Hello,

We run a group of prosthetic clinics with a loan pool. Below-knee wearers take a foot home for some weeks, and then it goes to the next person. The feet get hard use on stairs, kerbs and rough ground, in rain and dust. We want an energy-returning prosthetic foot that also gives vertically and twists under the shank, so that hard steps and turns don't reach the stump. We need 2,000 a year, starting with the left size 26. This is a premium product: comfort and long life come before price.

Wearers weigh up to 130 kg and put 1,530 N on the foot at each step. We ask for 15 mm of vertical travel, of which ordinary walking uses 5 mm at most, and for 10° of twist each way. Both must return by themselves, quietly, with nothing to charge or pump. The sole should roll with uneven ground. Strength is to ISO 10328: 4,480 N on the heel and on the forefoot, on a flat plate, and two million steps.

From the sole to the top of the coupling we have 215 mm. The bare foot may weigh 900 g. Our receivers have four M8 set screws and take a male pyramid 16.8 mm across the top, with faces leaning 15°, on a dome of 23.5 mm radius.

It goes into our footshell. Inside, that reaches from 67 mm behind the shank axis to 168 mm ahead, and is 74 mm wide at the ball and 52 mm at the heel. Its heel lies about 10 mm above the ball. A web beside the big toe, 8 mm wide and 35 mm long, stands 17.5 mm to the inner side of the centre line.

Prosthetists must be able to change the heel's firmness without dismantling the foot, and our workshop must be able to renew worn moving parts.

We understand that you have machining, heat treatment, sheet metal and laminating in house, and suppliers for castings, forgings, plastics, rubber and printed parts.

The designer's answer:

**Fitting 15 mm of travel under 215 mm**

A walking step puts 1,530 N on the ball of the foot, about 90 mm ahead of the shank axis. That is 1,530 × 0.09 = 138 N m in the shank, and 403 N m at 4,480 N. At the heel I take the load 58 mm behind the axis, as on a kerb, on a tail that ends at 65 mm.

The obvious layout stands a shock unit on top of a leaf-spring foot. My unit is 126 mm tall from the foot of its barrel to the pyramid's top, and the leaves are not upright until about 92 mm above the floor. Stacked, that makes 218 mm before there is any clamp. So the barrel hangs in front of the upright instead, about 30 mm above the forward leaf on the axis. The pyramid's top then stands at 198 mm.

**One spring for two movements**

An air spring needs a pump, which the customer rules out. A steel coil for 4,200 N on a 45 mm mean diameter, at 800 MPa, needs 8.4 mm wire. With two working and two dead coils it is 34 mm long when solid, so 49 mm with the travel. I have 32 mm between the seats. The coil would use up the whole 215 mm and weigh about 250 g, and twist would still need a second spring.

A hollow rubber ring does both jobs. It is polyurethane of 95 Shore A, 61 mm across, shaped like a tyre, about 4.3 mm thick at the fold and 2.4 mm at the neck. Each bead has 32 half-round teeth in flutes of its seat, so the ring also springs back in twist, at an estimated 1.8 N m a degree. Hard blows would fold it alone, so a microcellular core stands inside and stiffens as its cells shut. Together they are preloaded to about 460 N. I expect 4.1 mm at 1,530 N and just under 4,200 N at 15 mm.

The rims start 23 mm apart, and two hubs meet after 15 mm, which leaves 8 mm for the folded rubber. With 19 mm and a core 27.4 mm tall, I estimate 3.5 mm in walking and 4,200 N at 13 mm, but more than 5.9 kN for the last millimetre. So the core is 31.8 mm tall, and the ring grows with it. Counting the preload, 4,200 N then comes at (13 + 3) × 31.8 / 27.4 − 3.4 = 15.2 mm, and walking takes (3.5 + 3) × 31.8 / 27.4 − 3.4 = 4.1 mm. Two flats on the shaft, 12 mm apart, turn in a waisted hole and stop the twist at 10°.

**Guiding a shaft that is always bent**

The shaft is 18 mm thick and runs in one PTFE-lined bush at the top. A 25 mm piston on its lower end runs in a second bush. Their centres are 46 mm apart at the least, so each carries 138 / 0.046 = 3.0 kN. That is 11 MPa on the upper bush and 17 MPa on the piston. At a friction of 0.06 they drag 2 × 3,000 × 0.06 = 360 N. The slide would lock only at a lever of 46 / 0.12 = 380 mm, far beyond the toes.

The pyramid narrows to 13 mm across at its root, with a section modulus of about 360 mm³. If it carried the whole moment it would see 380 MPa in walking and 1,120 MPa at 4,480 N. High-strength aluminium would yield, so the shaft is 420 stainless, turned, milled, hardened and ground.

The housing is 7075, turned from bar, milled and hard anodised. Casting alloys are weaker, and the hub round the upper bush is only 3.5 mm thick. At 2.5 mm I estimate that walking would use 82% of its fatigue strength, and 90% with the tightest bush. The load's stress falls at least as the wall grows, to about 82 × 2.5 / 3.5 = 59%; for the tightest bush I again add 8, which makes 67%. The core gives up 1 mm at its bore for this and gains it on its flank. The air from the ring passes that bush through two grooves. I keep them 0.2 mm deep, because this hub carries the ankle moment.

**Leaves**

Two J-shaped leaves run from the clamp to the forefoot, 5 and 6 mm thick at the clamp and 50 mm wide. A single leaf of equal stiffness would be 7 mm thick and bear 7/6 of the stress. In the bend, 116 mm behind the ball, walking gives 177 N m. The thicker leaf takes 63% of that: 6 × 112,000 / (50 × 36) = 370 MPa. Counting the forefoot joint, I estimate 470 MPa, 700 MPa if the load stands on the toes, and 1,170 MPa at 4,480 N on flat ground. Unidirectional carbon and epoxy prepreg, with some ±45° plies, has about 1,400 MPa.

The third leaf is the sole. At the rear edge of the heel wedge it is 4.26 mm thick and 48 mm wide. There 1,530 N gives 6 × 1,530 × 33 / (48 × 4.26²) = 350 MPa, and 4,480 N gives 1,020 MPa. It thickens to 4.8 mm at the crest, because a soft wedge lets the moment go on rising.

All three are cured in tools at 130 °C, then routed to outline, and drilled and reamed in a jig. The tools open each bend by 0.4%, since it closes that much on cooling. Each leaf is slit along the middle, so the two halves of the forefoot move separately. A 10 mm slot, cut back to 128 mm ahead of the axis, clears the shell's web, which is 8 mm wide and ends at 168 − 35 = 133 mm.

**Joining laminate without crushing it**

At the top, two M8 bolts clamp a pressure plate, both leaves and a 1 mm spacer to the housing. At 22 N m they pull about 32 kN together. On a face 43.5 mm tall the joint stays shut to 32 × 43.5 / 6 = 230 N m, against 1,530 × 0.109 = 167 N m with the walking load on the ball. It would open if that load stood more than 131 mm ahead of the axis. The front leaf also butts under an overhang of the housing, so the weight doesn't rest on friction. The bolts end 1 mm from the shaft.

At the forefoot, rubber pads fill the gaps between the leaves. A screw that squeezed them would lose its tension as they creep. So a stainless sleeve runs through all three leaves, and the screw clamps its washer on the sleeve's tip. Two moulded caps cover the heads.

For the heel, a bonded rubber seat holds a rubber wedge by a small bead. The leaf above squeezes the wedge by 0.8 mm. Three hardnesses are to give the choice of firmness; the model has only one wedge yet.

**Assembly and service**

The sleeves go up through the sole first and locate the leaves while pads and seat are bonded. The shock unit is built apart: bushes pressed in, ring and core set in their seat, shaft and its bonded collar pushed through. Rebound washer and piston follow from below, and one M6 screw draws up the preload. A plug with an O-ring and a vent membrane closes the barrel behind a circlip. Bushes, O-ring, membrane, circlip, screws and forefoot washers are bought. There are no cables or hoses.

For service the unit comes off with a snapped-on rear cover and two bolts. Then circlip, plug and one screw free the shaft. The bushes sit against shoulders, and the lower one shows no edge to a puller, so it must be gripped from inside or cut out.

**Check against the brief**

- Travel 15 mm and twist 10° each way: twist is met by its stops. The hubs end the travel at 15 mm, by the sum above just under 4,200 N and so within 4,480 N, but only with the load near the shank axis. At full travel the piston stands 46 + 15 = 61 mm from the upper bush, so on the ball the bushes drag 0.12 × 90 / 61 = 18% of the load. There the hubs meet only at 4,200 / 0.82 = 5.1 kN, and 4,480 N gives about 14 mm. On the heel the drag is 11%, which makes 4.7 kN. The forces are to be tested. Harder steps end on metal.
- At most 5 mm in walking: 4.1 mm estimated, to be tested.
- Return: the preload brings the slide back. On the ball the bushes drag about 4 N m in twist, so the foot may rest 2° off until it is unloaded.
- 4,480 N and two million steps: to be tested. The hub is the fatigue risk, as a break there drops the wearer; I estimate that walking uses 59% of its fatigue strength, and 67% with the tightest bush. At 4,480 N on the ball the clamp sees 490 N m and gapes at its upper edge, so the bolts must carry it. Their stress there, and their fatigue if walking loads pass 131 mm, must be worked out before release.
- Stairs: not met. With an edge under the toes, the lower J-leaf breaks at an estimated 3,400 N, or 2.7 times the heaviest wearer's weight. This is the foot's main weakness. The J-leaves must be thickened until they bear 4,480 N there too, and the foot will be heavier and roll more stiffly. How thick is still open, as is whether the clamp and the pyramid's root hold at that longer lever.
- Height: 199 mm of the 215 mm, from the lowest edge of the sleeves, met.
- Mass: specified at 771 g. My sum by pieces runs up to 60 g higher, or 831 g, and the thicker J-leaves will add to that. So 900 g isn't shown: the sum must be redone with them, and the foot weighed.
- Receiver: the pyramid is 16.8 mm across the top, with faces leaning 15°, on a dome of 23.5 mm radius, as asked: met.
- Footshell: met in outline, at 231 mm long in 235, 71 mm wide in 74 at the ball and 50 mm in 52 over the leaves above the heel, with the heel 9.6 mm up for about 10. The sleeves' flanges stand 0.4 mm below the sole at their front edge, so wear in the shell is to be tested.
- Quietness: to be tested. Rebound is cushioned, but the twist stops and the end of the travel are metal on metal. If they are heard, they need cushions.
- Rain and dust: sealed and vented, to be tested.
- Uneven ground: the toe halves move alone; the feel is to be tested.
- Heel firmness: not shown, as the wedges' hardnesses are still to be set; pulling one out from under the leaf is to be tested.
- Renewal of moving parts: met for ring, core, piston and seals, which, with the unit off the foot, come out after circlip, plug and one screw; changing the bushes is to be tested. If it harms their seats, the housing needs slots for a puller.
- Nothing to charge or pump: met, as only elastic parts drive the return.
- 2,000 a year: not shown. Three leaves a foot make 6,000 cures of 90 minutes, or 9,000 hours if each is cured alone; the number of tools and presses is to be worked out.
- Price: not costed.

**Still to be changed in the model below**

- J-leaves: no wearer gets the foot before they are stronger.
- Heel wedge: two more are to be added, and a hardness given to each.

design.py (build123d, millimetres) builds the pieces and their assembly, and ends with product, the parts list, where each made piece names the folder of its shop programs. Its other words: bodies: what moves as one, the first standing still; joins: how the copies of a body hold; joints: a tree, each at 0 in the pose drawn; flexible: thin and springy; stops: copies that meet at the end of a range; loops: pins that close a linkage; springs: their two ends; order: each copy with the way it comes from, and how far; show: about six seconds of the product at work; stands: false if it is held, hung or bolted down; bends: pressed aside as the other moves; part_of: the larger machine; limbs: a latch, tab or flap that bends as part of its piece; carries: the load of its use; yearly: how many are made in a year; spec: the ratings, loads, sizes and flows of such a product; turn: leaves its place by turning; tools: tool points with their payload. Part 1 of 2:

FILE: design.py
"""Carbon prosthetic foot with a vertical shock and torsion unit: left, size 26, without its footshell."""
import functools
import math

from build123d import *


# Heights on the shank axis, from the ball of the sole; the toes point to -x
HOUSING_Z = 72
RIM_Z = 148
RING_GAP = 23
RING_Z = RIM_Z + RING_GAP / 2
COLLAR_Z = RIM_Z + RING_GAP
COLLAR_H = 8.5
DOME_Z = COLLAR_Z + COLLAR_H
STROKE = 15
TWIST = 10
LEAD, EASE = 0.5, 0.3  # lead-in chamfers

# Modular prosthetic male pyramid and its dome, for a receiver with four M8 set screws; heights from the dome's base
PYRAMID_H = 18.7
PYRAMID_AF = 16.8
PYRAMID_LEAN = 15
PYRAMID_FOOT = 9
PYRAMID_ROOT_R = 2.5
CORNER_D, CORNER_TOP_D, CORNER_DROP = 19.8, 18.2, 2
NECK_R = 1.5
DOME_R, DOME_DROP, DOME_LAND = 23.5, 12.3, 0.5
DRAIN_BALL, DRAIN_DEPTH, DRAIN_SPAN = 3, 0.4, (30, 55)  # the grooves end short of the neck, where the pyramid overhangs the cutter
SQUARE_AF, SQUARE_R, SQUARE_H = 27, 7, 2.5  # drives the collar
SHAFT_D, JOURNAL_PLAY = 18, 0.04  # f7 journal
SHAFT_ROOT_R = 4  # ground with the journal; the shaft is solid here
FLATS_AF, FLATS_RUNOUT_R = 12, 4  # they stop the twist and key the piston
SHAFT_BORE, SHAFT_BORE_L, SHAFT_THREAD_L = 5, 20, 16

# Bearings: two PTFE-lined wrapped bushes to ISO 3547, in H7 seats with their joints to the side: bore, outside, length, lead-in
# They, the journals and the gate get 1 g of synthetic lithium grease, NLGI 2, without solid fillers; the ring's seats stay dry.
# At a friction of 0.06 walking on the ball drags 360 N and 4 N m, and the slide would only lock at a lever of 380 mm
BUSH, LOWER_BUSH = (SHAFT_D, 20, 15, 0.6), (25, 28, 25, 1)
BUSH_PRESS, BUSH_JOINT, BUSH_LEAD_ANGLE = 0.06, 0.1, 20  # they are sold this much over their seats

# End plug: sunk in the barrel's mouth, it shuts the unit, which breathes through its membrane
CLIP_GROOVE, CLIP_SLOT, CLIP_EDGE, CLIP_T = 29.4, 1.3, 2.1, 1.2  # DIN 472 for a 28 bore
CLIP_LUG, CLIP_B, CLIP_HOLE, CLIP_GAP = 4.8, 2.9, 2, 5.4
CLIP_Z = HOUSING_Z + CLIP_EDGE
PLUG_Z, PLUG_D, PLUG_H, PLUG_PLAY = CLIP_Z + CLIP_T, LOWER_BUSH[1] - 0.1, 3.8, 0.4  # the play leaves the circlip its groove under the longest bush
PLUG_CUP_D, PLUG_FLOOR, PLUG_HOLE = 22, 1, 4  # the cup takes the retaining screw's head at full stroke
SEAL, SEAL_GROOVE_D, SEAL_GROOVE_W = (25, 1.5), 25.6, 2  # ISO 3601 O-ring: bore, cord; squeezed 20%
MEMBRANE_D, MEMBRANE_T = 10, 0.3
LOWER_BUSH_Z = PLUG_Z + PLUG_H + PLUG_PLAY

# Piston: the shaft's lower journal and its retainer
PISTON_Z, PISTON_D, PISTON_H = LOWER_BUSH_Z + STROKE + LEAD, LOWER_BUSH[0] - JOURNAL_PLAY, 8  # f7 over its hard anodising
SOCKET_DEPTH, DRAIN_D = 4.5, 3  # the holes in the socket's corners let the air through
RECESS_D, RECESS_DEPTH = 11, 1
RETAINER_M, RETAINER_L, RETAINER_HOLE = 6, 16, 6.4  # tightened to 8 N m; it draws ring and core to their preload
RETAINER_HEAD = (10.5, 3.3, 4)  # ISO 7380
REBOUND_BORE, REBOUND_D, REBOUND_T = SHAFT_D - 0.5, 24, 1.5  # stretched on the shaft, it rides with the piston
SHAFT_END_Z = PISTON_Z + PISTON_H - SOCKET_DEPTH

# Ring and its core, and their like seats in the collar and the housing; both are drawn at their free height
RING_D, RING_EDGE_D = 61, 49.4
RING_BOW, RIDGE_H, RIDGE_W = 0.9, 0.5, 1
HOLLOW_D, HOLLOW_R = 52.4, 6
NECK_T, ROOF_D, ROOF_R = 2.4, 44, 4  # the neck lies on the seat's cone
BEAD_T, BEAD_BORE, BEAD_R, BEAD_DRAFT = 1.8, 28, 0.6, 0.6  # the bead's flange lies between the groove's floor and the core
RING_SQUEEZE, CORE_SQUEEZE = 0.4, 1.7  # at each end: about 460 N of preload
HUB_D, GROOVE_D, GROOVE_DEPTH, GROOVE_R = 27, 40, 4.5, 0.5  # the groove for bead and core
MOUTH_D, MOUTH_ANGLE, RIM_R = 47, 30, 1
HUB_H, HUB_LEAD = 5, 1  # the housing's hub stands over its rim and guides the core
COLLAR_HUB_H = RING_GAP - STROKE - HUB_H  # the two hubs meet at full stroke
TEETH, TOOTH_D = 32, 3  # half-round, on the beads' outer side, in flutes of the grooves
CORE_D, CORE_PLAY, CORE_R, CORE_DRAFT = 43, 0.1, 3, 1  # wider than its ends, so that it folds outward
CORE_DENSITY = 0.45  # g/cm3
LUG_ANGLE, LUG_RADIUS, LUG_Z, LUG_H = -22.5, 27, 4, 7.7
LUG_D, LUG_TOP_D, LUG_TOP_R = 4.2, 2.8, 1.1
RING_SEAM_ANGLE, RING_SEAM_ARC, RING_SEAM_H = -115, 1, 0.2  # on the lower flank, from the lugs
COLLAR_D, COLLAR_TOP_D, COLLAR_BOW = 50, 40, 0.25
POCKET_AF, POCKET_DEPTH, COLLAR_BORE = SQUARE_AF + 0.2, SQUARE_H + 0.2, SHAFT_D + 1  # bonded on the square
COLLAR_CONE = 2.5  # clears the shaft's root

# Housing
BARREL_D, RIM_D, RIM_LAND = 32.5, 51, 1.5
FLARE_Z, FLARE_R = 113.5, 100
SCALLOP_R, SCALLOP_SIDE_R, SCALLOP_Z, RIB_ANGLE = 8, 8.5, 142.4, 55
BLOCK_W, BLOCK_D, BLOCK_Z, BLOCK_EDGE_R = 28, 48, 95.5, 4
RUNOUT_Z, RUNOUT_R, RUNOUT_ANGLE = 98, 10, 20  # the clamp face rolls away from the laminate
CLAMP_X, NOTCH_Z, NOTCH_R = 19, 141.5, 1
HUB_Z = RIM_Z + HUB_H
BUSH_Z = HUB_Z - LEAD - BUSH[2]
RELIEF_BORE, WELL_BORE = 19, LOWER_BUSH[1]
VENT_D, VENT_DEPTH, VENT_Z = 8, 0.2, BUSH_Z - 2  # the air in the core's bore passes the bush here; wide and shallow, to spare the hub
VENT_RADIUS, VENT_ANGLES = BUSH[1] / 2 + VENT_DEPTH - VENT_D / 2, (55, -55)  # from the rear, clear of the toe load and of the bush's joint
GATE_Z, GATE_H = LOWER_BUSH_Z + LOWER_BUSH[2], 11  # the waisted hole in which the shaft's flats turn
GATE_L, GATE_R, GATE_WAIST_R = 20.6, 4, 6
FLATS_Z = GATE_Z + GATE_H + STROKE + 0.3

# Laminate of the leaves: unidirectional carbon and epoxy prepreg, 60% fibre, laid from both faces inward in this repeating order, on a core that runs through
# It has about 125 GPa and 1400 MPa in bending; walking gives 470 MPa with the load on the ball and 700 on the toes
# On flat ground 4480 N give 1170 MPa; on a stair's edge the lower spring bears 3400 N under the toes and 4480 N under the ball
PLY_T, PLY_ANGLES, CORE_PLIES = 0.15, (0, 0, 0, 0, 0, 0, 0, 0, 45, -45), (45, -45, -45, 45)
CURE_C, CURE_BAR, CURE_MINUTES = 130, 6, 90
LAMINATE_DENSITY, SPRING_IN = 1.55, 0.004  # it doesn't shrink along its fibres, but each bend closes by this share as it cools

# Leaves: each face is a line of corners (x, z, radius)
LEAF_W = 50
LEAF_TOP_Z, LEAF_TOP_R, LEAF_TIP_R = NOTCH_Z, 6, 22  # the housing's notch stands on the upper spring
LEAF_BEVEL = 1.2
UPPER_T, SPACER_T, LOWER_T = 5, 1, 6
SPACER_X = CLAMP_X + UPPER_T
LOWER_X = SPACER_X + SPACER_T
BACK_X = LOWER_X + LOWER_T
SPACER_Z = 96
UPPER_NOSE, LOWER_NOSE, SLIT_END = -38, -46.5, 52  # from the forefoot screws
SLIT_W = 2
BASE_SLIT_END_X = -96
TOOL_TOP_Z = 144  # the cured blank before trimming
UPPER_TOP = [(CLAMP_X, TOOL_TOP_Z, 0), (CLAMP_X, 80.6, 60), (28, 52, 20), (-29.5, 30.4, 500), (-95, 15, 145), (-128, 16.7, 0)]
UPPER_UNDER = [(SPACER_X, TOOL_TOP_Z, 0), (SPACER_X, 82.3, 60), (34.8, 49, 25), (-27.4, 25.7, 450), (-93.5, 11.9, 135), (-128, 13.1, 0)]
LOWER_TOP = [(LOWER_X, TOOL_TOP_Z, 0), (LOWER_X, 83.3, 60), (35.7, 48.6, 26), (-19, 26.3, 400), (-92, 10.1, 145), (-136, 11.8, 0)]
LOWER_UNDER = [(BACK_X, TOOL_TOP_Z, 0), (BACK_X, 82.6, 40), (44.5, 46, 31), (-25, 19.6, 450), (-94.5, 6.5, 140), (-136, 8.3, 0)]
BASE_TOP = [(68, 13.1, 0), (51, 11.9, 120), (1.5, 17.5, 125), (-66, 3.3, 250), (-131.5, 5.4, 550), (-169, 11, 0)]
BASE_UNDER = [(68, 10.8, 0), (50, 9.3, 120), (-5, 12.1, 160), (-65, -1, 250), (-134.5, 1.5, 450), (-169, 7.5, 0)]

# Base spring seen from above: corners (x, y, radius)
TOE_X, HEEL_X = -165, 65
BALL_W, HEEL_W = 71, 48  # for a size 26 footshell
WAIST_X, BALL_X = -24, -72
SANDAL_Y, SANDAL_W, SANDAL_END_X = 17.5, 10, -128
BASE_OUTLINE = [(HEEL_X, HEEL_W / 2, 18), (WAIST_X, HEEL_W / 2, 120), (BALL_X, BALL_W / 2, 120), (TOE_X - 1, BALL_W / 2, 5), (TOE_X + 2, -7, 6),
                (-141, -25.5, 45), (-100, -BALL_W / 2, 100), (BALL_X, -BALL_W / 2, 120), (WAIST_X, -HEEL_W / 2, 120), (HEEL_X, -HEEL_W / 2, 18)]

# Spring clamp
BOLT_M, BOLT_L, BOLT_HOLE, BOLT_PITCH, BOLT_MID_Z = 8, 25, 8.5, 19, 120  # tightened to 22 N m, the clamp stays shut to 230 N m
BOLT_Z = (BOLT_MID_Z + BOLT_PITCH / 2, BOLT_MID_Z - BOLT_PITCH / 2)
BOLT_HEAD = (14, 4.4, 5)  # ISO 7380: diameter, height, key
PLATE_W, PLATE_H, PLATE_T, PLATE_R = 29.4, 41.4, 4, 6.3
PLATE_BEVEL, COVER_BARB, COVER_MOUTH = 2, 0.6, 0.4  # the cover's bead snaps under the plate's bevel
COVER_Z, COVER_H, COVER_DEPTH, COVER_R, COVER_EDGE_R, COVER_DRAFT = 118.5, 45, 10.6, 8, 3.5, 6
COVER_W, COVER_WALL = 33, 1.3

# Forefoot joint
SCREW_X, SCREW_Y, SCREW_Z, SCREW_LEAN = -84, 12, 17.3, 5  # the washer's seat on the upper spring
SCREW_M, SCREW_L = 5, 10  # tightened to 4 N m
SCREW_HEAD = (9.5, 2.75, 3)  # ISO 7380
SCREW_WASHER = (5.3, 15, 1)  # ISO 7093
SLEEVE_L = 16.5  # through all three leaves: the washer is clamped on its tip, not on the pads
SLEEVE_HOLE, SLEEVE_D = 8, 7.95  # reamed; the sleeves locate the leaves while they are bonded, and carry their shear
FLANGE_D, FLANGE_T = 12, 0.8
WASHER_SPOT_D, FLANGE_SPOT_D = 15.6, 12.4  # only deep enough to be flat
SLEEVE_KEY, SLEEVE_SOCKET, SLEEVE_PILOT = 4.05, 3, 4
SLEEVE_CORE, SLEEVE_CORE_L, SLEEVE_THREAD_L = 4.2, 13, 11
UPPER_PAD = (-119.5, -67, 48.6, 21)  # front x, rear x, width, nose radius
LOWER_PAD_NOSE_X, LOWER_PAD_END_X = -131.5, -78
LOWER_PAD = [(3, -138.5, 56, 25), (10, -125.5, 45, 20)]  # sections: z, front x, width, nose radius
PAD_LIP = 0.5
PAD_BRIDGE, PAD_BOSS_D = 8, 12.5  # join a pad's two halves and close it round the sleeves
CAP_X, CAP_Z, CAP_LEAN, CAP_H = -85, 17.8, 4, 5.1
CAP_CORNER_R, CAP_EDGE_R = 3.8, 2
CAP_WALL, CAP_SINK = 1.3, 2
CAP_FOOT = [(-14.5, 1), (-14, 12.5), (-6.5, 24.5), (6.5, 24.5), (14, 14.5), (14.5, 1)]
CAP_CROWN = [(-5.5, 1.2), (-5.5, 11), (-2.5, 18), (5, 18), (9, 12), (9.5, 1.2)]

# Heel: plans are (front x, rear x, width, front radius, rear radius)
SEAT_TOP_Z, SEAT_LEAN, SEAT_H, SEAT_POCKET, SEAT_EDGE_R = 19, 3.5, 7, 1.8, 0.8
SEAT_RIM, SEAT_FOOT = (-15.3, 25.5, 38, 14, 11), (-22.5, 34, 47, 18, 15)
SKIRT, SKIRT_T = (-24.5, 35, 47.6, 19, 16), 0.8
WEDGE_FOOT = (-13.3, 23.5, 34, 12, 9)
WEDGE_WAIST = [((-12.8, 19.6), (22.4, 23.5), 33.2), ((-12.6, 20.5), (22.2, 26.5), 32.8), ((-12.5, 21.3), (22.9, 29.3), 33.4), ((-12.5, 22), (25.2, 31.5), 36.5)]  # front, rear, rear width
WEDGE_NOSE_W, WEDGE_RISE = 33, 12
WEDGE_SQUEEZE, WEDGE_BARB, WEDGE_BARB_Z = 0.8, 0.6, 0.9  # the bead keeps it in the seat when the leaves part at toe-off
SEAM_Z, SEAM_W, SEAMS = 20, 0.6, [(19.5, 20, 0.35), (-5.5, 3, 0.2)]  # x, lean, height

# Flexures: where each one bends, and its range in degrees
ANKLE_X, ANKLE_Z, ANKLE_RANGE = 26, 52, (-6, 8)
HEEL_ROOT_X, HEEL_RANGE = -25, (0, 6)
TOE_ROOT_X, TOE_RANGE = -118, (0, 5)

# Ratings of size 26; walking loads the foot with GAIT_PEAK times the weight
WEARER_KG, GAIT_PEAK, FOOT_GRAMS, FOOT_LENGTH = 130, 1.2, 771, 229

WIDE = 100
BOTTOM = (Align.CENTER, Align.CENTER, Align.MIN)
TOP = (Align.CENTER, Align.CENTER, Align.MAX)


def tan(degrees):
    return math.tan(math.radians(degrees))


def polar(radius, degrees):
    return radius * math.cos(math.radians(degrees)), radius * math.sin(math.radians(degrees))


def bowed(a, b, rise):
    """Three points of an arc from a to b that stands rise to the right of its chord."""
    way = (Vector(b) - Vector(a)).normalized()
    return a, tuple((Vector(a) + Vector(b)) / 2 + Vector(way.Y, -way.X) * rise)[:2], b


def face_line(corners):
    """A line of straights and tangent arcs through corners (x, y, radius)."""
    points, edges = [Vector(c[:2]) for c in corners], []
    here = points[0]
    for before, corner, after, (*_, radius) in zip(points, points[1:], points[2:], corners[1:]):
        come, go = (corner - before).normalized(), (after - corner).normalized()
        reach = radius * tan(come.get_angle(go) / 2)
        if (corner - come * reach - here).length > 1e-6:
            edges.append(Edge.make_line(here, corner - come * reach))
        here = corner + go * reach
        if radius:
            edges.append(Edge.make_tangent_arc(corner - come * reach, come, here))
    if (points[-1] - here).length > 1e-6:
        edges.append(Edge.make_line(here, points[-1]))
    return Wire(edges)


def between(first, second):
    """The area between two faces of leaves, seen from the side."""
    return Face(Wire([*face_line(first).edges(), *face_line(second).edges(),
                      Edge.make_line(first[0][:2], second[0][:2]), Edge.make_line(first[-1][:2], second[-1][:2])]))


def rounded(corners):
    """A closed outline through corners (x, y, radius), facing up."""
    start = tuple((a + b) / 2 for a, b in zip(corners[0], corners[-1]))
    face = Face(face_line([start, *corners, start])).clean()
    return face if face.normal_at().Z > 0 else -face


def lifted(corners, rise):
    return [(x, z + rise, r) for x, z, r in corners]


def band(first, second):
    """The full-width solid between two faces of leaves."""
    return Solid.extrude(Plane.XZ.offset(WIDE / 2) * between(first, second), (0, WIDE, 0))


def strip(front, rear, width, front_r, rear_r=0, rear_width=None):
    """A strip with rounded corners, seen from above."""
    near, far = width / 2, (rear_width or width) / 2
    return rounded([(rear, far, rear_r), (front, near, front_r), (front, -near, front_r), (rear, -far, rear_r)])


def slit(end_x, width=SLIT_W, y=0):
    """A slot from beyond the toes back to end_x."""
    return Pos(0, y) * strip(TOE_X - width, end_x, width, 0, width / 2)


def leaning(x, y, z, lean):
    """A place whose z axis leans toward the toes."""
    return Location((x, y, z), (0, -lean, 0))


def on_back(x, z):
    """A place on the spring clamp; its z axis points to the rear."""
    return Location(Plane((x, 0, z), x_dir=(0, 1, 0), z_dir=(1, 0, 0)))


SCREW_PLACES = [leaning(SCREW_X, side * SCREW_Y, SCREW_Z, SCREW_LEAN) for side in (-1, 1)]
SEAT_PLANE = Plane(leaning(0, 0, SEAT_TOP_Z, SEAT_LEAN))
SCREW_PLANE = Plane(leaning(SCREW_X, 0, SCREW_Z, SCREW_LEAN))
CAP_PLACE = leaning(CAP_X, 0, CAP_Z, CAP_LEAN)


@functools.cache
def head_outline():
    """The turned head from the pyramid's top over its corners and neck to the dome's edge, as (radius, z)."""
    neck = CORNER_D / 2 - (PYRAMID_H - CORNER_DROP - PYRAMID_FOOT) * tan(PYRAMID_LEAN)
    with BuildSketch(mode=Mode.PRIVATE) as head:
        with Locations((0, -DOME_DROP)):
            Circle(DOME_R)
        Rectangle(WIDE, WIDE, align=(Align.MIN, Align.MIN), mode=Mode.INTERSECT)
        add(rounded([(0, PYRAMID_H, 0), (CORNER_TOP_D / 2, PYRAMID_H, LEAD), (CORNER_D / 2, PYRAMID_H - CORNER_DROP, PYRAMID_ROOT_R), (neck, PYRAMID_FOOT, 0), (0, PYRAMID_FOOT, 0)]))
        fillet(head.vertices().sort_by_distance((neck, PYRAMID_FOOT))[0], NECK_R)
        with Locations((0, DOME_LAND)):
            Rectangle(WIDE, WIDE, align=(Align.MIN, Align.MIN), mode=Mode.INTERSECT)
    return Wire(head.edges().filter_by(lambda e: e.center().X > 0.1 and e.center().Y > DOME_LAND + 0.1))


def on_dome(z):
    return math.sqrt(DOME_R ** 2 - (z + DOME_DROP) ** 2), z


def pyramid_cut():
    """What is milled from one side of the pyramid: corners (across, z, radius)."""
    flat = lambda z: PYRAMID_AF / 2 - (PYRAMID_H - z) * tan(PYRAMID_LEAN)
    return [(DOME_R, PYRAMID_H + 1, 0), (flat(PYRAMID_H + 1), PYRAMID_H + 1, 0), (flat(PYRAMID_FOOT), PYRAMID_FOOT, PYRAMID_ROOT_R), (DOME_R, PYRAMID_FOOT, 0)]


def shaft_outline():
    """The shaft below the square, from its lower end upward: corners (radius, z, fillet)."""
    end, journal = SHAFT_END_Z - DOME_Z, (SHAFT_D - JOURNAL_PLAY) / 2
    return [(journal - LEAD, end, 0), (journal, end + 2 * LEAD, 0), (journal, -SQUARE_H, SHAFT_ROOT_R), (journal + SHAFT_ROOT_R, -SQUARE_H, 0)]


def flat_cut():
    """What is milled from one side of the shaft's lower end: corners (across, z, radius)."""
    flat, end, top = (FLATS_AF - JOURNAL_PLAY) / 2, SHAFT_END_Z - DOME_Z - 1, FLATS_Z + FLATS_RUNOUT_R - DOME_Z
    return [(SHAFT_D, end, 0), (flat, end, 0), (flat, top, FLATS_RUNOUT_R), (SHAFT_D, top, 0)]


def make_pyramid_shaft():
    end = SHAFT_END_Z - DOME_Z
    with BuildPart() as shaft:
        with BuildSketch(Plane.XZ):
            with BuildLine():
                add(head_outline())
                add(face_line(shaft_outline()))
                Polyline((0, PYRAMID_H), (0, end), shaft_outline()[0][:2])
                Polyline(shaft_outline()[-1][:2], (SQUARE_AF / 2 - EASE, 0), (on_dome(DOME_LAND)[0], 0), on_dome(DOME_LAND))
            make_face()
        revolve(axis=Axis.Z)
        with BuildSketch():
            RectangleRounded(SQUARE_AF, SQUARE_AF, SQUARE_R)
        extrude(amount=-SQUARE_H)
        for side in range(4):
            extrude(Plane.XZ.rotated((0, 0, 90 * side)) * rounded(pyramid_cut()), amount=DOME_R, both=True, mode=Mode.SUBTRACT)
        with BuildPart(mode=Mode.PRIVATE) as drain:
            ends = [polar(DOME_R + DRAIN_BALL / 2 - DRAIN_DEPTH, 90 - angle) for angle in DRAIN_SPAN]
            with BuildSketch(Plane((ends[0][0], 0, ends[0][1] - DOME_DROP), z_dir=(ends[0][1], 0, -ends[0][0]), x_dir=(0, 1, 0))):
                Circle(DRAIN_BALL / 2)
            revolve(axis=Axis((0, 0, -DOME_DROP), (0, 1, 0)), revolution_arc=DRAIN_SPAN[1] - DRAIN_SPAN[0])
            with Locations(*[Location((r, 0, z - DOME_DROP), (90, 0, 90 - angle)) for (r, z), angle in zip(ends, DRAIN_SPAN)]):
                Sphere(DRAIN_BALL / 2)
        with PolarLocations(0, 4, start_angle=45):
            add(drain.part, mode=Mode.SUBTRACT)
        for side in (90, 270):
            extrude(Plane.XZ.rotated((0, 0, side)) * rounded(flat_cut()), amount=SHAFT_D, both=True, mode=Mode.SUBTRACT)
        with Locations((0, 0, end)):
            Cylinder(SHAFT_BORE / 2, SHAFT_BORE_L, align=BOTTOM, mode=Mode.SUBTRACT)
            Cylinder(RETAINER_M / 2, SHAFT_THREAD_L, align=BOTTOM, mode=Mode.SUBTRACT)
    return shaft.part


def on_cone(radius):
    """How deep the seat's cone lies behind the rim at this radius."""
    return (MOUTH_D / 2 - radius) * tan(MOUTH_ANGLE)


def seat_outline(rim_d, hub_h):
    """The ring's seat from the hub's face out over the rim: corners (radius, depth behind the rim, fillet)."""
    hub, groove = HUB_D / 2, GROOVE_D / 2
    return [(hub - HUB_LEAD, -hub_h, 0), (hub, HUB_LEAD - hub_h, 0), (hub, GROOVE_DEPTH, GROOVE_R), (groove, GROOVE_DEPTH, GROOVE_R),
            (groove, on_cone(groove), 0), (MOUTH_D / 2, 0, 0), (rim_d / 2, 0, RIM_R), (rim_d / 2, RIM_R, 0)]


def collar_flank():
    return bowed((COLLAR_D / 2, RIM_R), (COLLAR_TOP_D / 2, COLLAR_H), COLLAR_BOW)


def collar_bore():
    """From the top face down to the hub's face: (radius, z)."""
    bore, floor = COLLAR_BORE / 2, COLLAR_H - POCKET_DEPTH
    return [(bore + COLLAR_CONE, COLLAR_H), (bore + COLLAR_CONE, floor), (bore, floor - COLLAR_CONE), (bore, -COLLAR_HUB_H)]


def make_collar():
    seat = seat_outline(COLLAR_D, COLLAR_HUB_H)
    with BuildPart() as collar:
        with BuildSketch(Plane.XZ):
            with BuildLine():
                add(face_line(seat))
                ThreePointArc(*collar_flank())
                Polyline(collar_flank()[-1], *collar_bore(), seat[0][:2])
            make_face()
        revolve(axis=Axis.Z)
        with BuildSketch(Plane.XY.offset(COLLAR_H)):
            RectangleRounded(POCKET_AF, POCKET_AF, SQUARE_R)
        extrude(amount=-POCKET_DEPTH, mode=Mode.SUBTRACT)
        chamfer(collar.faces().sort_by(Axis.Z)[-1].inner_wires()[0].edges(), EASE)
        with BuildSketch(Plane.XY.offset(GROOVE_DEPTH)):
            with PolarLocations(GROOVE_D / 2, TEETH):
                Circle(TOOTH_D / 2)
        extrude(amount=-GROOVE_DEPTH, mode=Mode.SUBTRACT)
    return collar.part


def mirrored(corners):
    """Corners (radius, z, fillet) on the other side of the middle plane, in the opposite order."""
    return [(r, -z, radius) for r, z, radius in corners[::-1]]


def under_neck(radius):
    """The height of the neck's inner face over the ring's middle plane."""
    return RING_GAP / 2 + RING_SQUEEZE + on_cone(radius) - NECK_T / math.cos(math.radians(MOUTH_ANGLE))


def hollow_outline():
    """The ring's hollow from the lower flange to the upper: corners (radius, z, fillet)."""
    wall, flange = GROOVE_D / 2 - BEAD_T, RING_GAP / 2 + GROOVE_DEPTH + RING_SQUEEZE - BEAD_T
    roof = [(ROOF_D / 2, under_neck(ROOF_D / 2), ROOF_R), (wall, under_neck(wall), 2 * BEAD_R), (wall, flange, BEAD_R), (BEAD_BORE / 2, flange, 0)]
    return [*mirrored(roof), (HOLLOW_D / 2, 0, HOLLOW_R), *roof]


def make_ring():
    """Compression spring and torsion spring in one moulding, shaped like a tyre; its core presses each bead's flange on the groove's floor.
    Together they give 3 mm under the wearer and 4.1 mm in walking, and their force rises all the way: 1950 N at 7 mm, 2600 at 11.7.
    The hubs back them up at 15 mm and just under 4200 N, before the core is solid or the rims nip the walls. Twist takes 1.8 N m a degree."""
    edge = RING_GAP / 2 + RING_SQUEEZE
    groove, ridge, end = GROOVE_D / 2, RING_D / 2 - RIDGE_H, edge + GROOVE_DEPTH
    draft = GROOVE_DEPTH * tan(BEAD_DRAFT)
    bead = [(BEAD_BORE / 2, end, 0), (groove - draft, end, BEAD_R), (groove, edge + on_cone(groove), 0), (MOUTH_D / 2, edge, 0), (RING_EDGE_D / 2, edge, 0)]
    with BuildPart() as ring:
        with BuildSketch(Plane.XZ.rotated((0, 0, 180 - 180 / TEETH))):
            with BuildLine():
                add(face_line([*mirrored(bead), *hollow_outline(), *bead]))
                Polyline((ridge, -RIDGE_W / 2), (RING_D / 2, 0), (ridge, RIDGE_W / 2))
                for side in (1, -1):
                    ThreePointArc(*bowed((ridge, side * RIDGE_W / 2), (RING_EDGE_D / 2, side * edge), side * RING_BOW))
            make_face()
        revolve(axis=Axis.Z)
        with BuildSketch(Plane.XZ.rotated((0, 0, RING_SEAM_ANGLE))):
            with BuildLine():
                top, middle, foot = bowed((ridge + RING_SEAM_H, 0), (RING_EDGE_D / 2 + LEAD + RING_SEAM_H, LEAD - edge), -RING_BOW)
                ThreePointArc(top, middle, foot)
                Polyline(foot, (foot[0] - 1, foot[1]), (top[0] - 1, 0), top)
            make_face()
        revolve(axis=Axis.Z, revolution_arc=RING_SEAM_ARC)
        with BuildPart(mode=Mode.PRIVATE) as tooth:
            with Locations((groove, 0, edge + LEAD)):
                Cone(TOOTH_D / 2, TOOTH_D / 2 - draft, GROOVE_DEPTH - LEAD, align=BOTTOM)
            chamfer(tooth.edges().sort_by(Axis.Z)[-1], EASE)
        with BuildPart(mode=Mode.PRIVATE) as lug:
            with Locations((LUG_RADIUS, 0, LUG_Z)):
                Cone(LUG_D / 2, LUG_TOP_D / 2, LUG_H, align=BOTTOM)
            fillet(lug.edges().sort_by(Axis.Z)[-1], LUG_TOP_R)
        for flip in (0, 180):
            with PolarLocations(0, TEETH):
                add(Rot(flip, 0, 0) * tooth.part)
            add(Rot(flip, 0, 0) * lug.part)
    return ring.part


def core_outline():
    """The core's upper half, from the bore over its end to the flank: corners (radius, z, fillet)."""
    bore, wall, flank = HUB_D / 2 + CORE_PLAY, GROOVE_D / 2 - BEAD_T - CORE_PLAY, CORE_D / 2
    end, rise = RING_GAP / 2 + GROOVE_DEPTH - BEAD_T + CORE_SQUEEZE, CORE_SQUEEZE - RING_SQUEEZE - LEAD
    lean = lambda z: z * tan(CORE_DRAFT)
    return [(bore, 0, 0), (bore + lean(end), end, BEAD_R), (wall - lean(GROOVE_DEPTH), end, BEAD_R),
            (wall, under_neck(wall) + rise, 0), (flank - lean(RING_GAP / 2), under_neck(flank) + rise, CORE_R), (flank, 0, 0)]


def make_ring_core():
    """A bump spring of microcellular polyurethane, as on a car's strut; folded, it goes into the ring and springs open under both flanges.
    It stiffens as its cells shut, and takes the blows that would fold the ring alone."""
    with BuildPart() as core:
        with BuildSketch(Plane.XZ):
            add(Face(face_line([*core_outline(), *mirrored(core_outline())[1:]])))
        revolve(axis=Axis.Z)
    return core.part


def housing_flank():
    """The turned flank from the barrel's foot to the rim: corners (radius, z, fillet), z from the housing's foot."""
    return [(BARREL_D / 2, LEAD, 0), (BARREL_D / 2, FLARE_Z - HOUSING_Z, FLARE_R), (RIM_D / 2, RIM_Z - RIM_LAND - HOUSING_Z, 0)]


def housing_top():
    """The ring's seat, from the flank inward: corners (radius, z, fillet)."""
    return [(*housing_flank()[-1][:2], 0), *[(r, RIM_Z - depth - HOUSING_Z, radius) for r, depth, radius in seat_outline(RIM_D, HUB_H)[-2::-1]]]


def housing_seat():
    """The bush's seat and the relief under it, from the hub down to the gate: (radius, z)."""
    seat, relief = BUSH[1] / 2, RELIEF_BORE / 2
    return [(r, z - HOUSING_Z) for r, z in [(seat + EASE, HUB_Z), (seat, HUB_Z - 0.8), (seat, BUSH_Z), (relief, BUSH_Z), (relief, GATE_Z + GATE_H)]]


def housing_well():
    """The seat of the lower bush and the plug, from its roof down past the circlip's groove to the mouth: (radius, z).
    The groove's upper edge and the mouth are eased for the O-ring."""
    bore, groove, ease = WELL_BORE / 2, CLIP_GROOVE / 2, WELL_BORE / 2 + EASE
    slot, lead = CLIP_EDGE + CLIP_SLOT, EASE / tan(BUSH_LEAD_ANGLE)
    return [(bore, GATE_Z - HOUSING_Z), (bore, slot + lead), (ease, slot), (groove, slot), (groove, CLIP_EDGE), (bore, CLIP_EDGE), (bore, lead), (ease, 0)]


def gate_outline():
    """The shaft's flats lie against its slanted sides at each end of the twist: corners (x, y, radius), counterclockwise."""
    waist = FLATS_AF / 2 / math.cos(math.radians(TWIST))
    x, y = GATE_L / 2, waist + GATE_L / 2 * tan(TWIST)
    return [(x, y, GATE_R), (0, waist, GATE_WAIST_R), (-x, y, GATE_R), (-x, -y, GATE_R), (0, -waist, GATE_WAIST_R), (x, -y, GATE_R)]


def scallop_centres():
    """Centres of the scallop's two hollow corners on the +y side: at the front rib and at the clamp block."""
    radius, y = BARREL_D / 2 + SCALLOP_SIDE_R, BLOCK_W / 2 + SCALLOP_SIDE_R
    return Vector(polar(radius, 180 - RIB_ANGLE)), Vector(math.sqrt(radius ** 2 - y ** 2), y)


def scallop_outline():
    """The scallop on the +y side, from the front rib to the clamp block: corners of its three arcs."""
    front, rear = scallop_centres()
    return front - Vector(SCALLOP_SIDE_R, 0), front.normalized() * (BARREL_D / 2), rear.normalized() * (BARREL_D / 2), Vector(rear.X, BLOCK_W / 2)


def runout_waist():
    """Where the run-out under the clamp face is upright again: (x, z)."""
    return Vector(CLAMP_X - RUNOUT_R - SCALLOP_SIDE_R, RUNOUT_Z - HOUSING_Z) + Vector(polar(RUNOUT_R + SCALLOP_SIDE_R, -RUNOUT_ANGLE))


def make_housing():
    block, notch, runout = BLOCK_Z - HOUSING_Z, NOTCH_Z - HOUSING_Z, RUNOUT_Z - HOUSING_Z
    shoulder, gate = block + BLOCK_EDGE_R, GATE_Z - HOUSING_Z
    with BuildPart() as scallop:
        with BuildSketch(Plane.XY.offset(shoulder)):
            with BuildLine():
                rib, fore, aft, side = scallop_outline()
                RadiusArc(rib, fore, -SCALLOP_SIDE_R)
                RadiusArc(fore, aft, BARREL_D / 2)
                RadiusArc(aft, side, -SCALLOP_SIDE_R)
                Polyline(side, (RIM_D, side.Y), (RIM_D, RIM_D), (rib.X, RIM_D), rib)
            make_face()
        extrude(amount=SCALLOP_Z - HOUSING_Z - shoulder, dir=(0, 0, 1))
        fillet(scallop.edges().group_by(Axis.Z)[-1].filter_by(lambda e: max(e.center().X, e.center().Y) < RIM_D - 1), SCALLOP_R)
        mirror(about=Plane.XZ)
    with BuildPart() as chin:  # the clamp block's rounded underside, blended into the barrel
        Cylinder(BARREL_D / 2, notch, rotation=(0, 0, 180), align=BOTTOM)
        with BuildSketch(Plane.YZ):
            add(rounded([(-BLOCK_W / 2, block, BLOCK_EDGE_R), (BLOCK_W / 2, block, BLOCK_EDGE_R), (BLOCK_W / 2, notch, 0), (-BLOCK_W / 2, notch, 0)]))
        extrude(amount=RIM_D)
        roots = chin.edges().filter_by(lambda e: e.center().X > 0 and block - 1 < e.center().Z < notch - 1 and Vector(tuple(e @ 0.5)[:2]).length < BARREL_D / 2 + 0.1)
        fillet(roots, SCALLOP_SIDE_R)
        with BuildSketch(Plane.XY.offset(shoulder)):
            Circle(BLOCK_D / 2)
            Circle(BARREL_D / 2 - 1, mode=Mode.SUBTRACT)
        extrude(amount=1 - shoulder, mode=Mode.INTERSECT)
    with BuildPart() as housing:
        with BuildSketch(Plane.XZ):
            with BuildLine():
                add(face_line(housing_flank()))
                add(face_line(housing_top()))
                Polyline(housing_top()[-1][:2], *housing_seat(), (0, gate + GATE_H), (0, gate), *housing_well(), (BARREL_D / 2 - LEAD, 0), housing_flank()[0][:2])
            make_face()
        revolve(axis=Axis.Z)
        with BuildSketch(Plane.XZ.rotated((0, 0, -90))):
            with Locations((BLOCK_D / 2, shoulder)):
                Rectangle((BLOCK_D - WELL_BORE) / 2 - 1, notch + 1 - shoulder, align=(Align.MAX, Align.MIN))
        revolve(axis=Axis.Z, revolution_arc=180)
        add(scallop.part, mode=Mode.SUBTRACT)
        add(chin.part)
        with BuildSketch(Plane.XZ):
            with BuildLine():
                toe = Vector(CLAMP_X - RUNOUT_R, runout) + Vector(polar(RUNOUT_R, -RUNOUT_ANGLE))
                waist = runout_waist()
                add(face_line([(CLAMP_X, runout, 0), (CLAMP_X, notch, NOTCH_R), (RIM_D, notch, 0)]))
                Polyline((RIM_D, notch), (RIM_D, 0), (waist.X, 0), waist)
                RadiusArc(waist, toe, SCALLOP_SIDE_R)
                RadiusArc(toe, (CLAMP_X, runout), -RUNOUT_R)
            make_face()
        extrude(amount=RIM_D, both=True, mode=Mode.SUBTRACT)
        with Locations(*[on_back(CLAMP_X, z - HOUSING_Z) for z in BOLT_Z]):
            Cylinder(BOLT_M / 2, CLAMP_X, align=TOP, mode=Mode.SUBTRACT)
        with BuildSketch(Plane.XY.offset(gate)):
            add(rounded(gate_outline()))
        extrude(amount=GATE_H + LEAD, mode=Mode.SUBTRACT)
        with BuildSketch(Plane.XY.offset(RIM_Z - HOUSING_Z)):
            with PolarLocations(GROOVE_D / 2, TEETH):
                Circle(TOOTH_D / 2)
        extrude(amount=-GROOVE_DEPTH, mode=Mode.SUBTRACT)
        with BuildSketch(Plane.XY.offset(HUB_Z - HOUSING_Z)):
            with Locations(*[polar(VENT_RADIUS, angle) for angle in VENT_ANGLES]):
                Circle(VENT_D / 2)
        extrude(amount=VENT_Z - HUB_Z, mode=Mode.SUBTRACT)
    return housing.part


def piston_outline():
    """From the lower face up to the top face; both edges are eased for the bush's lining: (radius, z)."""
    r, ease = PISTON_D / 2, LEAD * tan(BUSH_LEAD_ANGLE)
    return [(r - ease, 0), (r, LEAD), (r, PISTON_H - LEAD), (r - ease, PISTON_H)]


def socket_corners():
    """Where the shaft's flats meet its round, counterclockwise."""
    x, y = math.sqrt(SHAFT_D ** 2 - FLATS_AF ** 2) / 2, FLATS_AF / 2
    return [(x, y), (-x, y), (-x, -y), (x, -y)]


def make_piston():
    with BuildPart() as piston:
        with BuildSketch(Plane.XZ):
            Polygon((RETAINER_HOLE / 2, PISTON_H), (RETAINER_HOLE / 2, RECESS_DEPTH), (RECESS_D / 2, RECESS_DEPTH), (RECESS_D / 2, 0), *piston_outline(), align=None)
        revolve(axis=Axis.Z)
        with BuildSketch(Plane.XY.offset(PISTON_H)):
            Circle(SHAFT_D / 2)
            Rectangle(SHAFT_D + 1, FLATS_AF, mode=Mode.INTERSECT)
        extrude(amount=-SOCKET_DEPTH, mode=Mode.SUBTRACT)
        chamfer(piston.faces().sort_by(Axis.Z)[-1].inner_wires()[0].edges(), EASE)
        with Locations(*[(x, y, PISTON_H) for x, y in socket_corners()]):
            Hole(DRAIN_D / 2)
    return piston.part


def plug_outline():
    """From the cup's end down over the O-ring's groove to the outer face: (radius, z)."""
    r, groove, land = PLUG_D / 2, SEAL_GROOVE_D / 2, (PLUG_H - SEAL_GROOVE_W) / 2
    return [(r - EASE, PLUG_H), (r, PLUG_H - EASE), (r, PLUG_H - land), (groove, PLUG_H - land), (groove, land), (r, land), (r, 0)]


def make_end_plug():
    with BuildPart() as plug:
        with BuildSketch(Plane.XZ):
            Polygon((PLUG_HOLE / 2, 0), (PLUG_HOLE / 2, PLUG_FLOOR), (PLUG_CUP_D / 2, PLUG_FLOOR), (PLUG_CUP_D / 2, PLUG_H), *plug_outline(), align=None)
        revolve(axis=Axis.Z)
    return plug.part


def make_o_ring(bore, cord):
    with BuildPart() as ring:
        Torus((bore + cord) / 2, cord / 2)
    return ring.part


def make_membrane():
    with BuildPart() as membrane:
        Cylinder(MEMBRANE_D / 2, MEMBRANE_T, align=BOTTOM)
    return membrane.part


def make_circlip():
    """Sprung into its groove; its bore lies off centre, so that it thins toward the lugs."""
    outer = CLIP_GROOVE / 2
    reach, across = outer - CLIP_LUG + CLIP_HOLE, CLIP_GAP / 2 + CLIP_HOLE
    turn = math.degrees(math.asin(across / reach))
    with BuildPart() as clip:
        with BuildSketch() as flat:
            Circle(outer + CLIP_B)
            with Locations((0, -0.2 * CLIP_B)):
                Circle(outer - 0.8 * CLIP_B, mode=Mode.SUBTRACT)
            with Locations(Rot(0, 0, turn) * Pos(-CLIP_GAP / 4, -outer)):
                Rectangle(2 * CLIP_HOLE + CLIP_GAP / 2, 2 * CLIP_LUG)
            mirror(about=Plane.YZ)
            Circle(outer, mode=Mode.INTERSECT)
            Rectangle(CLIP_GAP, 2 * outer, align=(Align.CENTER, Align.MAX), mode=Mode.SUBTRACT)
            fillet(flat.vertices(), 0.2 * CLIP_B)
            with Locations(*[polar(reach, side * turn - 90) for side in (-1, 1)]):
                Circle(CLIP_HOLE / 2, mode=Mode.SUBTRACT)
        extrude(amount=CLIP_T)
    return clip.part


def make_washer(bore, outside, thickness):
    with BuildPart() as washer:
        Cylinder(outside / 2, thickness, align=BOTTOM)
        Hole(bore / 2)
    return washer.part


def make_rebound_washer():
    return make_washer(REBOUND_BORE, REBOUND_D, REBOUND_T)


def make_bush(bore, outside, length, lead):
    with BuildPart() as bush:
        Cylinder((outside + BUSH_PRESS) / 2, length, align=BOTTOM)
        chamfer(bush.edges().filter_by(GeomType.CIRCLE), lead, lead * tan(BUSH_LEAD_ANGLE), reference=bush.faces().filter_by(GeomType.CYLINDER)[0])
        Hole(bore / 2)
        chamfer(bush.edges().filter_by(GeomType.CIRCLE).filter_by(lambda e: abs(e.radius - bore / 2) < 0.01), (outside - bore) / 10)
        with Locations((0, -outside / 2, 0)):
            Box(BUSH_JOINT, outside, length, align=BOTTOM, mode=Mode.SUBTRACT)
    return bush.part


def make_button_screw(thread, length, head):
    diameter, height, key = head
    with BuildPart() as screw:
        with BuildSketch(Plane.XZ):
            with BuildLine():
                rim, crown = (diameter / 2, 0.15 * height), (0.65 * key, height)
                Polyline(crown, (0, height), (0, -length), (thread / 2 - LEAD, -length), (thread / 2, LEAD - length), (thread / 2, 0), (diameter / 2, 0), rim)
                ThreePointArc(*bowed(rim, crown, 0.12 * height))
            make_face()
        revolve(axis=Axis.Z)
        with BuildSketch(Plane.XY.offset(height)):
            RegularPolygon(key / 2, 6, major_radius=False)
        extrude(amount=-0.6 * height, mode=Mode.SUBTRACT)
    return screw.part


def upright(foot_z, foot_r=0):
    """A J-spring seen from behind, with its rounded top corners."""
    return rounded([(-LEAF_W / 2, foot_z, foot_r), (LEAF_W / 2, foot_z, foot_r), (LEAF_W / 2, LEAF_TOP_Z, LEAF_TOP_R), (-LEAF_W / 2, LEAF_TOP_Z, LEAF_TOP_R)])


def bevel_line(under):
    """The bevel on a J-spring's rear edges follows the upright, and runs out where the bend begins."""
    return [*under[:2], (*under[2][:2], 0)]


def nose_level(top, nose):
    """Where the bevel on a J-spring's nose begins, over the washers' seats."""
    x = SCREW_X + nose
    return round(SCREW_PLANE.to_local_coords(Vector(x, 0, height(top, x))).Z - LEAF_BEVEL, 1)

def j_spring(top, under, nose):
    back, side = under[0][0], LEAF_W / 2
    with BuildPart() as bevels:
        with BuildSketch(Plane.YZ.offset(back - LEAF_BEVEL)):
            with Locations((0, LEAF_TOP_Z)):
                Rectangle(WIDE, 2 * LEAF_TOP_R)
        extrude(amount=2 * LEAF_BEVEL)
        extrude(Plane.YZ.offset(back - LEAF_BEVEL) * upright(0), amount=2 * LEAF_BEVEL, taper=45, mode=Mode.SUBTRACT)
        nose_plane = SCREW_PLANE.offset(nose_level(top, nose))
        extrude(nose_plane * strip(nose - 1, nose + LEAF_TIP_R, WIDE, 0), amount=2 * LEAF_BEVEL)
        extrude(nose_plane * strip(nose, 0, LEAF_W, LEAF_TIP_R), amount=2 * LEAF_BEVEL, taper=45, mode=Mode.SUBTRACT)
    with BuildPart() as leaf:
        with BuildSketch(Plane.XZ):
            add(between(top, under))
        extrude(amount=side, both=True)
        for hand in (-1, 1):
            with BuildSketch(Plane((back, hand * side, TOOL_TOP_Z))):
                RegularPolygon(LEAF_BEVEL, 4)
            sweep(path=Plane.XZ.offset(-hand * side) * face_line(bevel_line(under)), mode=Mode.SUBTRACT)
        with BuildSketch(Plane.YZ):
            add(upright(0))
        extrude(amount=2 * WIDE, both=True, mode=Mode.INTERSECT)
        with BuildSketch(SCREW_PLANE):
            add(strip(nose, 2 * WIDE, LEAF_W, LEAF_TIP_R))
            add(slit(SLIT_END), mode=Mode.SUBTRACT)
        extrude(amount=2 * WIDE, both=True, mode=Mode.INTERSECT)
        add(bevels.part, mode=Mode.SUBTRACT)
        with Locations(*[on_back(BACK_X, z) for z in BOLT_Z]):
            Hole(BOLT_HOLE / 2)
        with Locations(*SCREW_PLACES):
            Hole(SLEEVE_HOLE / 2, SLEEVE_L)
    return leaf.part


def make_upper_spring():
    with BuildPart() as leaf:
        add(j_spring(UPPER_TOP, UPPER_UNDER, UPPER_NOSE))
        with Locations(*SCREW_PLACES):
            Cylinder(WASHER_SPOT_D / 2, SLEEVE_L, align=BOTTOM, mode=Mode.SUBTRACT)
        with BuildSketch(Plane.XZ):  # clears the notch's radius
            with Locations((CLAMP_X, LEAF_TOP_Z)):
                RegularPolygon(LEAF_BEVEL, 4)
        extrude(amount=LEAF_W, both=True, mode=Mode.SUBTRACT)
    return leaf.part


def make_lower_spring():
    return j_spring(LOWER_TOP, LOWER_UNDER, LOWER_NOSE)


def make_base_spring():
    with BuildPart() as leaf:
        with BuildSketch(Plane.XZ):
            add(between(BASE_TOP, BASE_UNDER))
        extrude(amount=WIDE / 2, both=True)
        with BuildSketch():
            add(rounded(BASE_OUTLINE))
            add(slit(BASE_SLIT_END_X), mode=Mode.SUBTRACT)
            add(slit(SANDAL_END_X, SANDAL_W, SANDAL_Y), mode=Mode.SUBTRACT)
        extrude(amount=WIDE, both=True, mode=Mode.INTERSECT)
        with Locations(*[place * Pos(0, 0, -SLEEVE_L) for place in SCREW_PLACES]):
            Hole(SLEEVE_HOLE / 2, SLEEVE_L)
            Cylinder(FLANGE_SPOT_D / 2, SLEEVE_L, align=TOP, mode=Mode.SUBTRACT)
    return leaf.part


def make_spacer():
    with BuildPart() as spacer:
        with BuildSketch():
            add(Pos(0, -BOLT_MID_Z) * upright(SPACER_Z, LEAF_TOP_R))
            with GridLocations(0, BOLT_PITCH, 1, 2):
                Circle(BOLT_HOLE / 2, mode=Mode.SUBTRACT)
        extrude(amount=SPACER_T, dir=(0, 0, 1))
    return spacer.part


def make_pressure_plate():
    with BuildPart() as plate:
        with BuildSketch():
            RectangleRounded(PLATE_W, PLATE_H, PLATE_R)
        extrude(amount=PLATE_T)
        chamfer(plate.edges().group_by(Axis.Z)[0], PLATE_BEVEL)
        with Locations(*[(0, z - COVER_Z, PLATE_T) for z in BOLT_Z]):
            Hole(BOLT_HOLE / 2)
    return plate.part


def cover_body(inset):
    with BuildPart(mode=Mode.PRIVATE) as body:
        with BuildSketch():
            RectangleRounded(COVER_W - 2 * inset, COVER_H - 2 * inset, COVER_R - inset)
        extrude(amount=COVER_DEPTH - inset, taper=COVER_DRAFT)
        fillet(body.edges().group_by(Axis.Z)[-1], COVER_EDGE_R - inset)
    return body.part


def make_rear_cover():
    with BuildPart() as hollow:
        for z, grow in ((0, COVER_MOUTH), (PLATE_BEVEL - COVER_BARB, -COVER_BARB), (COVER_DEPTH, COVER_DEPTH - PLATE_BEVEL)):
            with BuildSketch(Plane.XY.offset(z)):
                RectangleRounded(PLATE_W + 2 * grow, PLATE_H + 2 * grow, PLATE_R + grow)
        loft(ruled=True)
        add(cover_body(COVER_WALL), mode=Mode.INTERSECT)
    with BuildPart() as cover:
        add(cover_body(0))
        add(hollow.part, mode=Mode.SUBTRACT)
    return cover.part


def pad(blank, roof, floor, end_x):
    """An elastomer layer between two leaves, with its hollow rear edge, its slit and its holes."""
    high, low = height(roof, end_x), height(floor, end_x)
    with BuildPart() as layer:
        add(blank)
        with BuildSketch(Plane.XZ):
            with Locations((end_x + PAD_LIP / 2, (high + low) / 2)):
                Circle((high - low) / 2 - PAD_LIP)
        extrude(amount=WIDE / 2, both=True, mode=Mode.SUBTRACT)
        with Locations(*SCREW_PLACES):
            Cylinder(PAD_BOSS_D / 2, SLEEVE_L, align=TOP)
        add(band(lifted(roof, SLEEVE_L), roof), mode=Mode.SUBTRACT)
        add(band(floor, lifted(floor, -SLEEVE_L)), mode=Mode.SUBTRACT)
        with BuildSketch():
            add(slit(end_x - PAD_BRIDGE))
        extrude(amount=WIDE, mode=Mode.SUBTRACT)
        with Locations(*SCREW_PLACES):
            Hole(SLEEVE_HOLE / 2, SLEEVE_L)
    return layer.part


def height(corners, x):
    """The height of a leaf's face over x."""
    return min(p.Y for edge in face_line(corners).edges() for p in edge.find_intersection_points(Axis((x, 0, 0), (0, 1, 0))))


def make_upper_pad():
    low, high = height(LOWER_TOP, UPPER_PAD[0]) - 2, height(UPPER_UNDER, UPPER_PAD[1]) + 1
    with BuildPart() as blank:
        with BuildSketch(Plane.XY.offset(low)):
            add(strip(*UPPER_PAD))
        extrude(amount=high - low)
    return pad(blank.part, UPPER_UNDER, LOWER_TOP, UPPER_PAD[1])


def make_lower_pad():
    with BuildPart() as blank:
        for z, front, width, radius in LOWER_PAD:
            with BuildSketch(Plane.XY.offset(z)):
                add(strip(front, LOWER_PAD_END_X, width, radius))
        loft(ruled=True)
        with BuildSketch():  # the nose ends in a land
            add(strip(LOWER_PAD_NOSE_X, 0, *LOWER_PAD[0][2:]))
        extrude(amount=WIDE, mode=Mode.INTERSECT)
    return pad(blank.part, LOWER_UNDER, BASE_TOP, LOWER_PAD_END_X)


def sleeve_outline():
    """From the tip down to the flange's outer face: (radius, z)."""
    return [(SLEEVE_D / 2 - EASE, SLEEVE_L), (SLEEVE_D / 2, SLEEVE_L - EASE), (SLEEVE_D / 2, 0), (FLANGE_D / 2, 0), (FLANGE_D / 2, -FLANGE_T)]


def make_sleeve():
    with BuildPart() as sleeve:
        with BuildSketch(Plane.XZ):
            Polygon((SLEEVE_PILOT / 2, SLEEVE_L), *sleeve_outline(), (SLEEVE_PILOT / 2, -FLANGE_T), align=None)
        revolve(axis=Axis.Z)
        with Locations((0, 0, SLEEVE_L)):
            Cylinder(SLEEVE_CORE / 2, SLEEVE_CORE_L, align=TOP, mode=Mode.SUBTRACT)
            Cylinder(SCREW_M / 2, SLEEVE_THREAD_L, align=TOP, mode=Mode.SUBTRACT)
        with BuildSketch(Plane.XY.offset(-FLANGE_T)):
            RegularPolygon(SLEEVE_KEY / 2, 6, major_radius=False)
        extrude(amount=SLEEVE_SOCKET, mode=Mode.SUBTRACT)
    return sleeve.part


def cap_body(inset):
    with BuildPart(mode=Mode.PRIVATE) as body:
        for corners, z in ((CAP_FOOT, -CAP_SINK), (CAP_CROWN, CAP_H - inset)):
            with BuildSketch(Plane.XY.offset(z)) as section:
                Polygon(*corners, align=None)
                if inset:
                    offset(amount=-inset, kind=Kind.INTERSECTION)
                fillet(section.vertices(), CAP_CORNER_R - inset)
        loft(ruled=True)
        fillet(body.faces().sort_by(Axis.Z)[-1].edges(), CAP_EDGE_R - inset)
    return body.part


@functools.cache
def make_inner_cap():
    with BuildPart() as cap:
        add(cap_body(0))
        add(cap_body(CAP_WALL), mode=Mode.SUBTRACT)
        add(CAP_PLACE.inverse() * band(UPPER_TOP, LOWER_UNDER), mode=Mode.SUBTRACT)
    return cap.part


def make_outer_cap():
    return mirror(make_inner_cap(), Plane.XZ)


def wedge_root():
    """The wedge's foot with its bead, and the seat's pocket for it."""
    front, rear, width, front_r, rear_r = WEDGE_FOOT
    with BuildPart(mode=Mode.PRIVATE) as root:
        for depth, grow in ((SEAT_POCKET, 0), (WEDGE_BARB_Z, WEDGE_BARB), (0, 0)):
            with BuildSketch(SEAT_PLANE.offset(-depth)):
                add(strip(front - grow, rear + grow, width + 2 * grow, front_r + grow, rear_r + grow))
        loft(ruled=True)
    return root.part


def make_heel_seat():
    with BuildPart() as seat:
        for plan, depth in ((SEAT_FOOT, SEAT_H), (SEAT_RIM, 0)):
            with BuildSketch(SEAT_PLANE.offset(-depth)):
                add(strip(*plan))
        loft(ruled=True)
        fillet(seat.faces().filter_by(SEAT_PLANE).sort_by(Axis.Z)[-1].edges(), SEAT_EDGE_R)
        with BuildPart():  # the bonding skirt
            with BuildSketch():
                add(strip(*SKIRT))
            extrude(amount=WIDE)
            add(band(lifted(BASE_TOP, SKIRT_T), BASE_UNDER), mode=Mode.INTERSECT)
        add(band(BASE_TOP, lifted(BASE_TOP, -SEAT_H)), mode=Mode.SUBTRACT)
        add(wedge_root(), mode=Mode.SUBTRACT)
    return seat.part


def wedge_section(front, rear, rear_width):
    start, way = Vector(front[0], 0, front[1]), Vector(rear[0] - front[0], 0, rear[1] - front[1])
    return Plane(start, x_dir=way, z_dir=(-way.Z, 0, way.X)) * strip(0, way.length, WEDGE_NOSE_W, *WEDGE_FOOT[3:], rear_width)


def make_heel_wedge():
    foot, waist = SEAT_PLANE * strip(*WEDGE_FOOT), [wedge_section(*row) for row in WEDGE_WAIST]
    with BuildPart() as wedge:
        loft([foot, *waist])
        extrude(waist[-1], amount=WEDGE_RISE, dir=(0, 0, 1))
        for x, lean, rise in SEAMS:  # two fine seams stand on each flank
            seam = Plane(leaning(x, 0, SEAM_Z, lean) * Rot(0, 90, 0))
            flank = section(wedge.part, seam, mode=Mode.PRIVATE) & SEAT_PLANE * Box(WIDE, WIDE, WIDE, align=BOTTOM, mode=Mode.PRIVATE)
            for side in (-1, 1):
                extrude(Pos(0, side * rise) * flank, amount=SEAM_W, dir=(-1, 0, 0))
        add(wedge_root())
        add(band(lifted(LOWER_UNDER, WEDGE_SQUEEZE), UPPER_TOP), mode=Mode.SUBTRACT)
    return wedge.part


if __name__ == "__main__":
    bolt, retainer = make_button_screw(BOLT_M, BOLT_L, BOLT_HEAD), make_button_screw(RETAINER_M, RETAINER_L, RETAINER_HEAD)
    screw, screw_washer, sleeve = make_button_screw(SCREW_M, SCREW_L, SCREW_HEAD), make_washer(*SCREW_WASHER), make_sleeve()
    assembly = Compound(children=[
        Location() * make_base_spring(),  # Base spring-1
        Location() * make_heel_seat(),  # Heel seat-1
        Location() * make_heel_wedge(),  # Heel wedge-1
        Location() * make_lower_pad(),  # Lower pad-1
        Location() * make_lower_spring(),  # Lower spring-1
        Location() * make_upper_pad(),  # Upper pad-1
        Location() * make_upper_spring(),  # Upper spring-1
        *[place * Pos(0, 0, -SLEEVE_L) * sleeve for place in SCREW_PLACES],  # Sleeve
        *[place * screw_washer for place in SCREW_PLACES],  # Forefoot washer
        *[place * Pos(0, 0, SCREW_WASHER[2]) * screw for place in SCREW_PLACES],  # Forefoot screw
        CAP_PLACE * make_outer_cap(),  # Outer cap-1
        CAP_PLACE * make_inner_cap(),  # Inner cap-1
        on_back(SPACER_X, BOLT_MID_Z) * make_spacer(),  # Spacer-1
        on_back(BACK_X, COVER_Z) * make_pressure_plate(),  # Pressure plate-1
        *[on_back(BACK_X + PLATE_T, z) * bolt for z in BOLT_Z],  # Clamp bolt
        on_back(BACK_X, COVER_Z) * make_rear_cover(),  # Rear cover-1
        Pos(0, 0, HOUSING_Z) * make_housing(),  # Housing-1
        Pos(0, 0, BUSH_Z) * make_bush(*BUSH),  # Bush-1
        Pos(0, 0, LOWER_BUSH_Z) * make_bush(*LOWER_BUSH),  # Lower bush-1
        Location((0, 0, RING_Z), LUG_ANGLE) * make_ring(),  # Ring-1
        Pos(0, 0, RING_Z) * make_ring_core(),  # Ring core-1
        Pos(0, 0, COLLAR_Z) * make_collar(),  # Collar-1
        Pos(0, 0, DOME_Z) * make_pyramid_shaft(),  # Pyramid shaft-1
        Pos(0, 0, PISTON_Z + PISTON_H) * make_rebound_washer(),  # Rebound washer-1
        Pos(0, 0, PISTON_Z) * make_piston(),  # Piston-1
        Location((0, 0, PISTON_Z + RECESS_DEPTH), (180, 0, 0)) * retainer,  # Retaining screw-1
        Pos(0, 0, PLUG_Z) * make_end_plug(),  # End plug-1
        Pos(0, 0, PLUG_Z + PLUG_H / 2) * make_o_ring(*SEAL),  # Plug seal-1
        Pos(0, 0, PLUG_Z + PLUG_FLOOR) * make_membrane(),  # Vent membrane-1
        Pos(0, 0, CLIP_Z) * make_circlip(),  # Circlip-1
    ])


def made(name, material, finish, **more):
    return {name: {"folder": name.lower().replace(" ", "_"), "material": material, "finish": finish, **more}}


def on_base(x):
    return [x, 0, round((height(BASE_TOP, x) + height(BASE_UNDER, x)) / 2, 1)]


def toes(name, y0, y1):
    return {"name": name, "of": "Base spring-1", "box": [[TOE_X - 2, y0, -1], [TOE_ROOT_X, y1, SEAT_TOP_Z]], "at": on_base(TOE_ROOT_X), "axis": [0, 1, 0], "range": list(TOE_RANGE)}


# The leaves are laid up from the carbon and epoxy prepreg above, in tools cut for it, and are released in nothing else.
LAMINATE_NAME = "carbon and epoxy prepreg laminate"
LAMINATE, CARBON = "bakelite", "#242424 plastic"
UPRIGHT = {"box": [[0, -LEAF_W, ANKLE_Z], [LEAF_W, LEAF_W, TOOL_TOP_Z]], "at": [ANKLE_X, 0, ANKLE_Z], "axis": [0, -1, 0], "range": list(ANKLE_RANGE)}
SHANK = ["Housing-1", "Bush-1", "Lower bush-1", "Ring-1", "Ring core-1", "End plug-1", "Plug seal-1", "Vent membrane-1", "Circlip-1", "Spacer-1", "Clamp bolt-1", "Clamp bolt-2"]
LINED = {"material": "mild steel strip with sintered bronze and PTFE lining", "finish": "tin-plated steel"}
SLEEVE_WAY = [-tan(SCREW_LEAN), 0, 1]
WEIGHT = round(9.81 * WEARER_KG)
product = {
    "name": "Carbon prosthetic foot with vertical shock and torsion unit",
    "yearly": 2000,
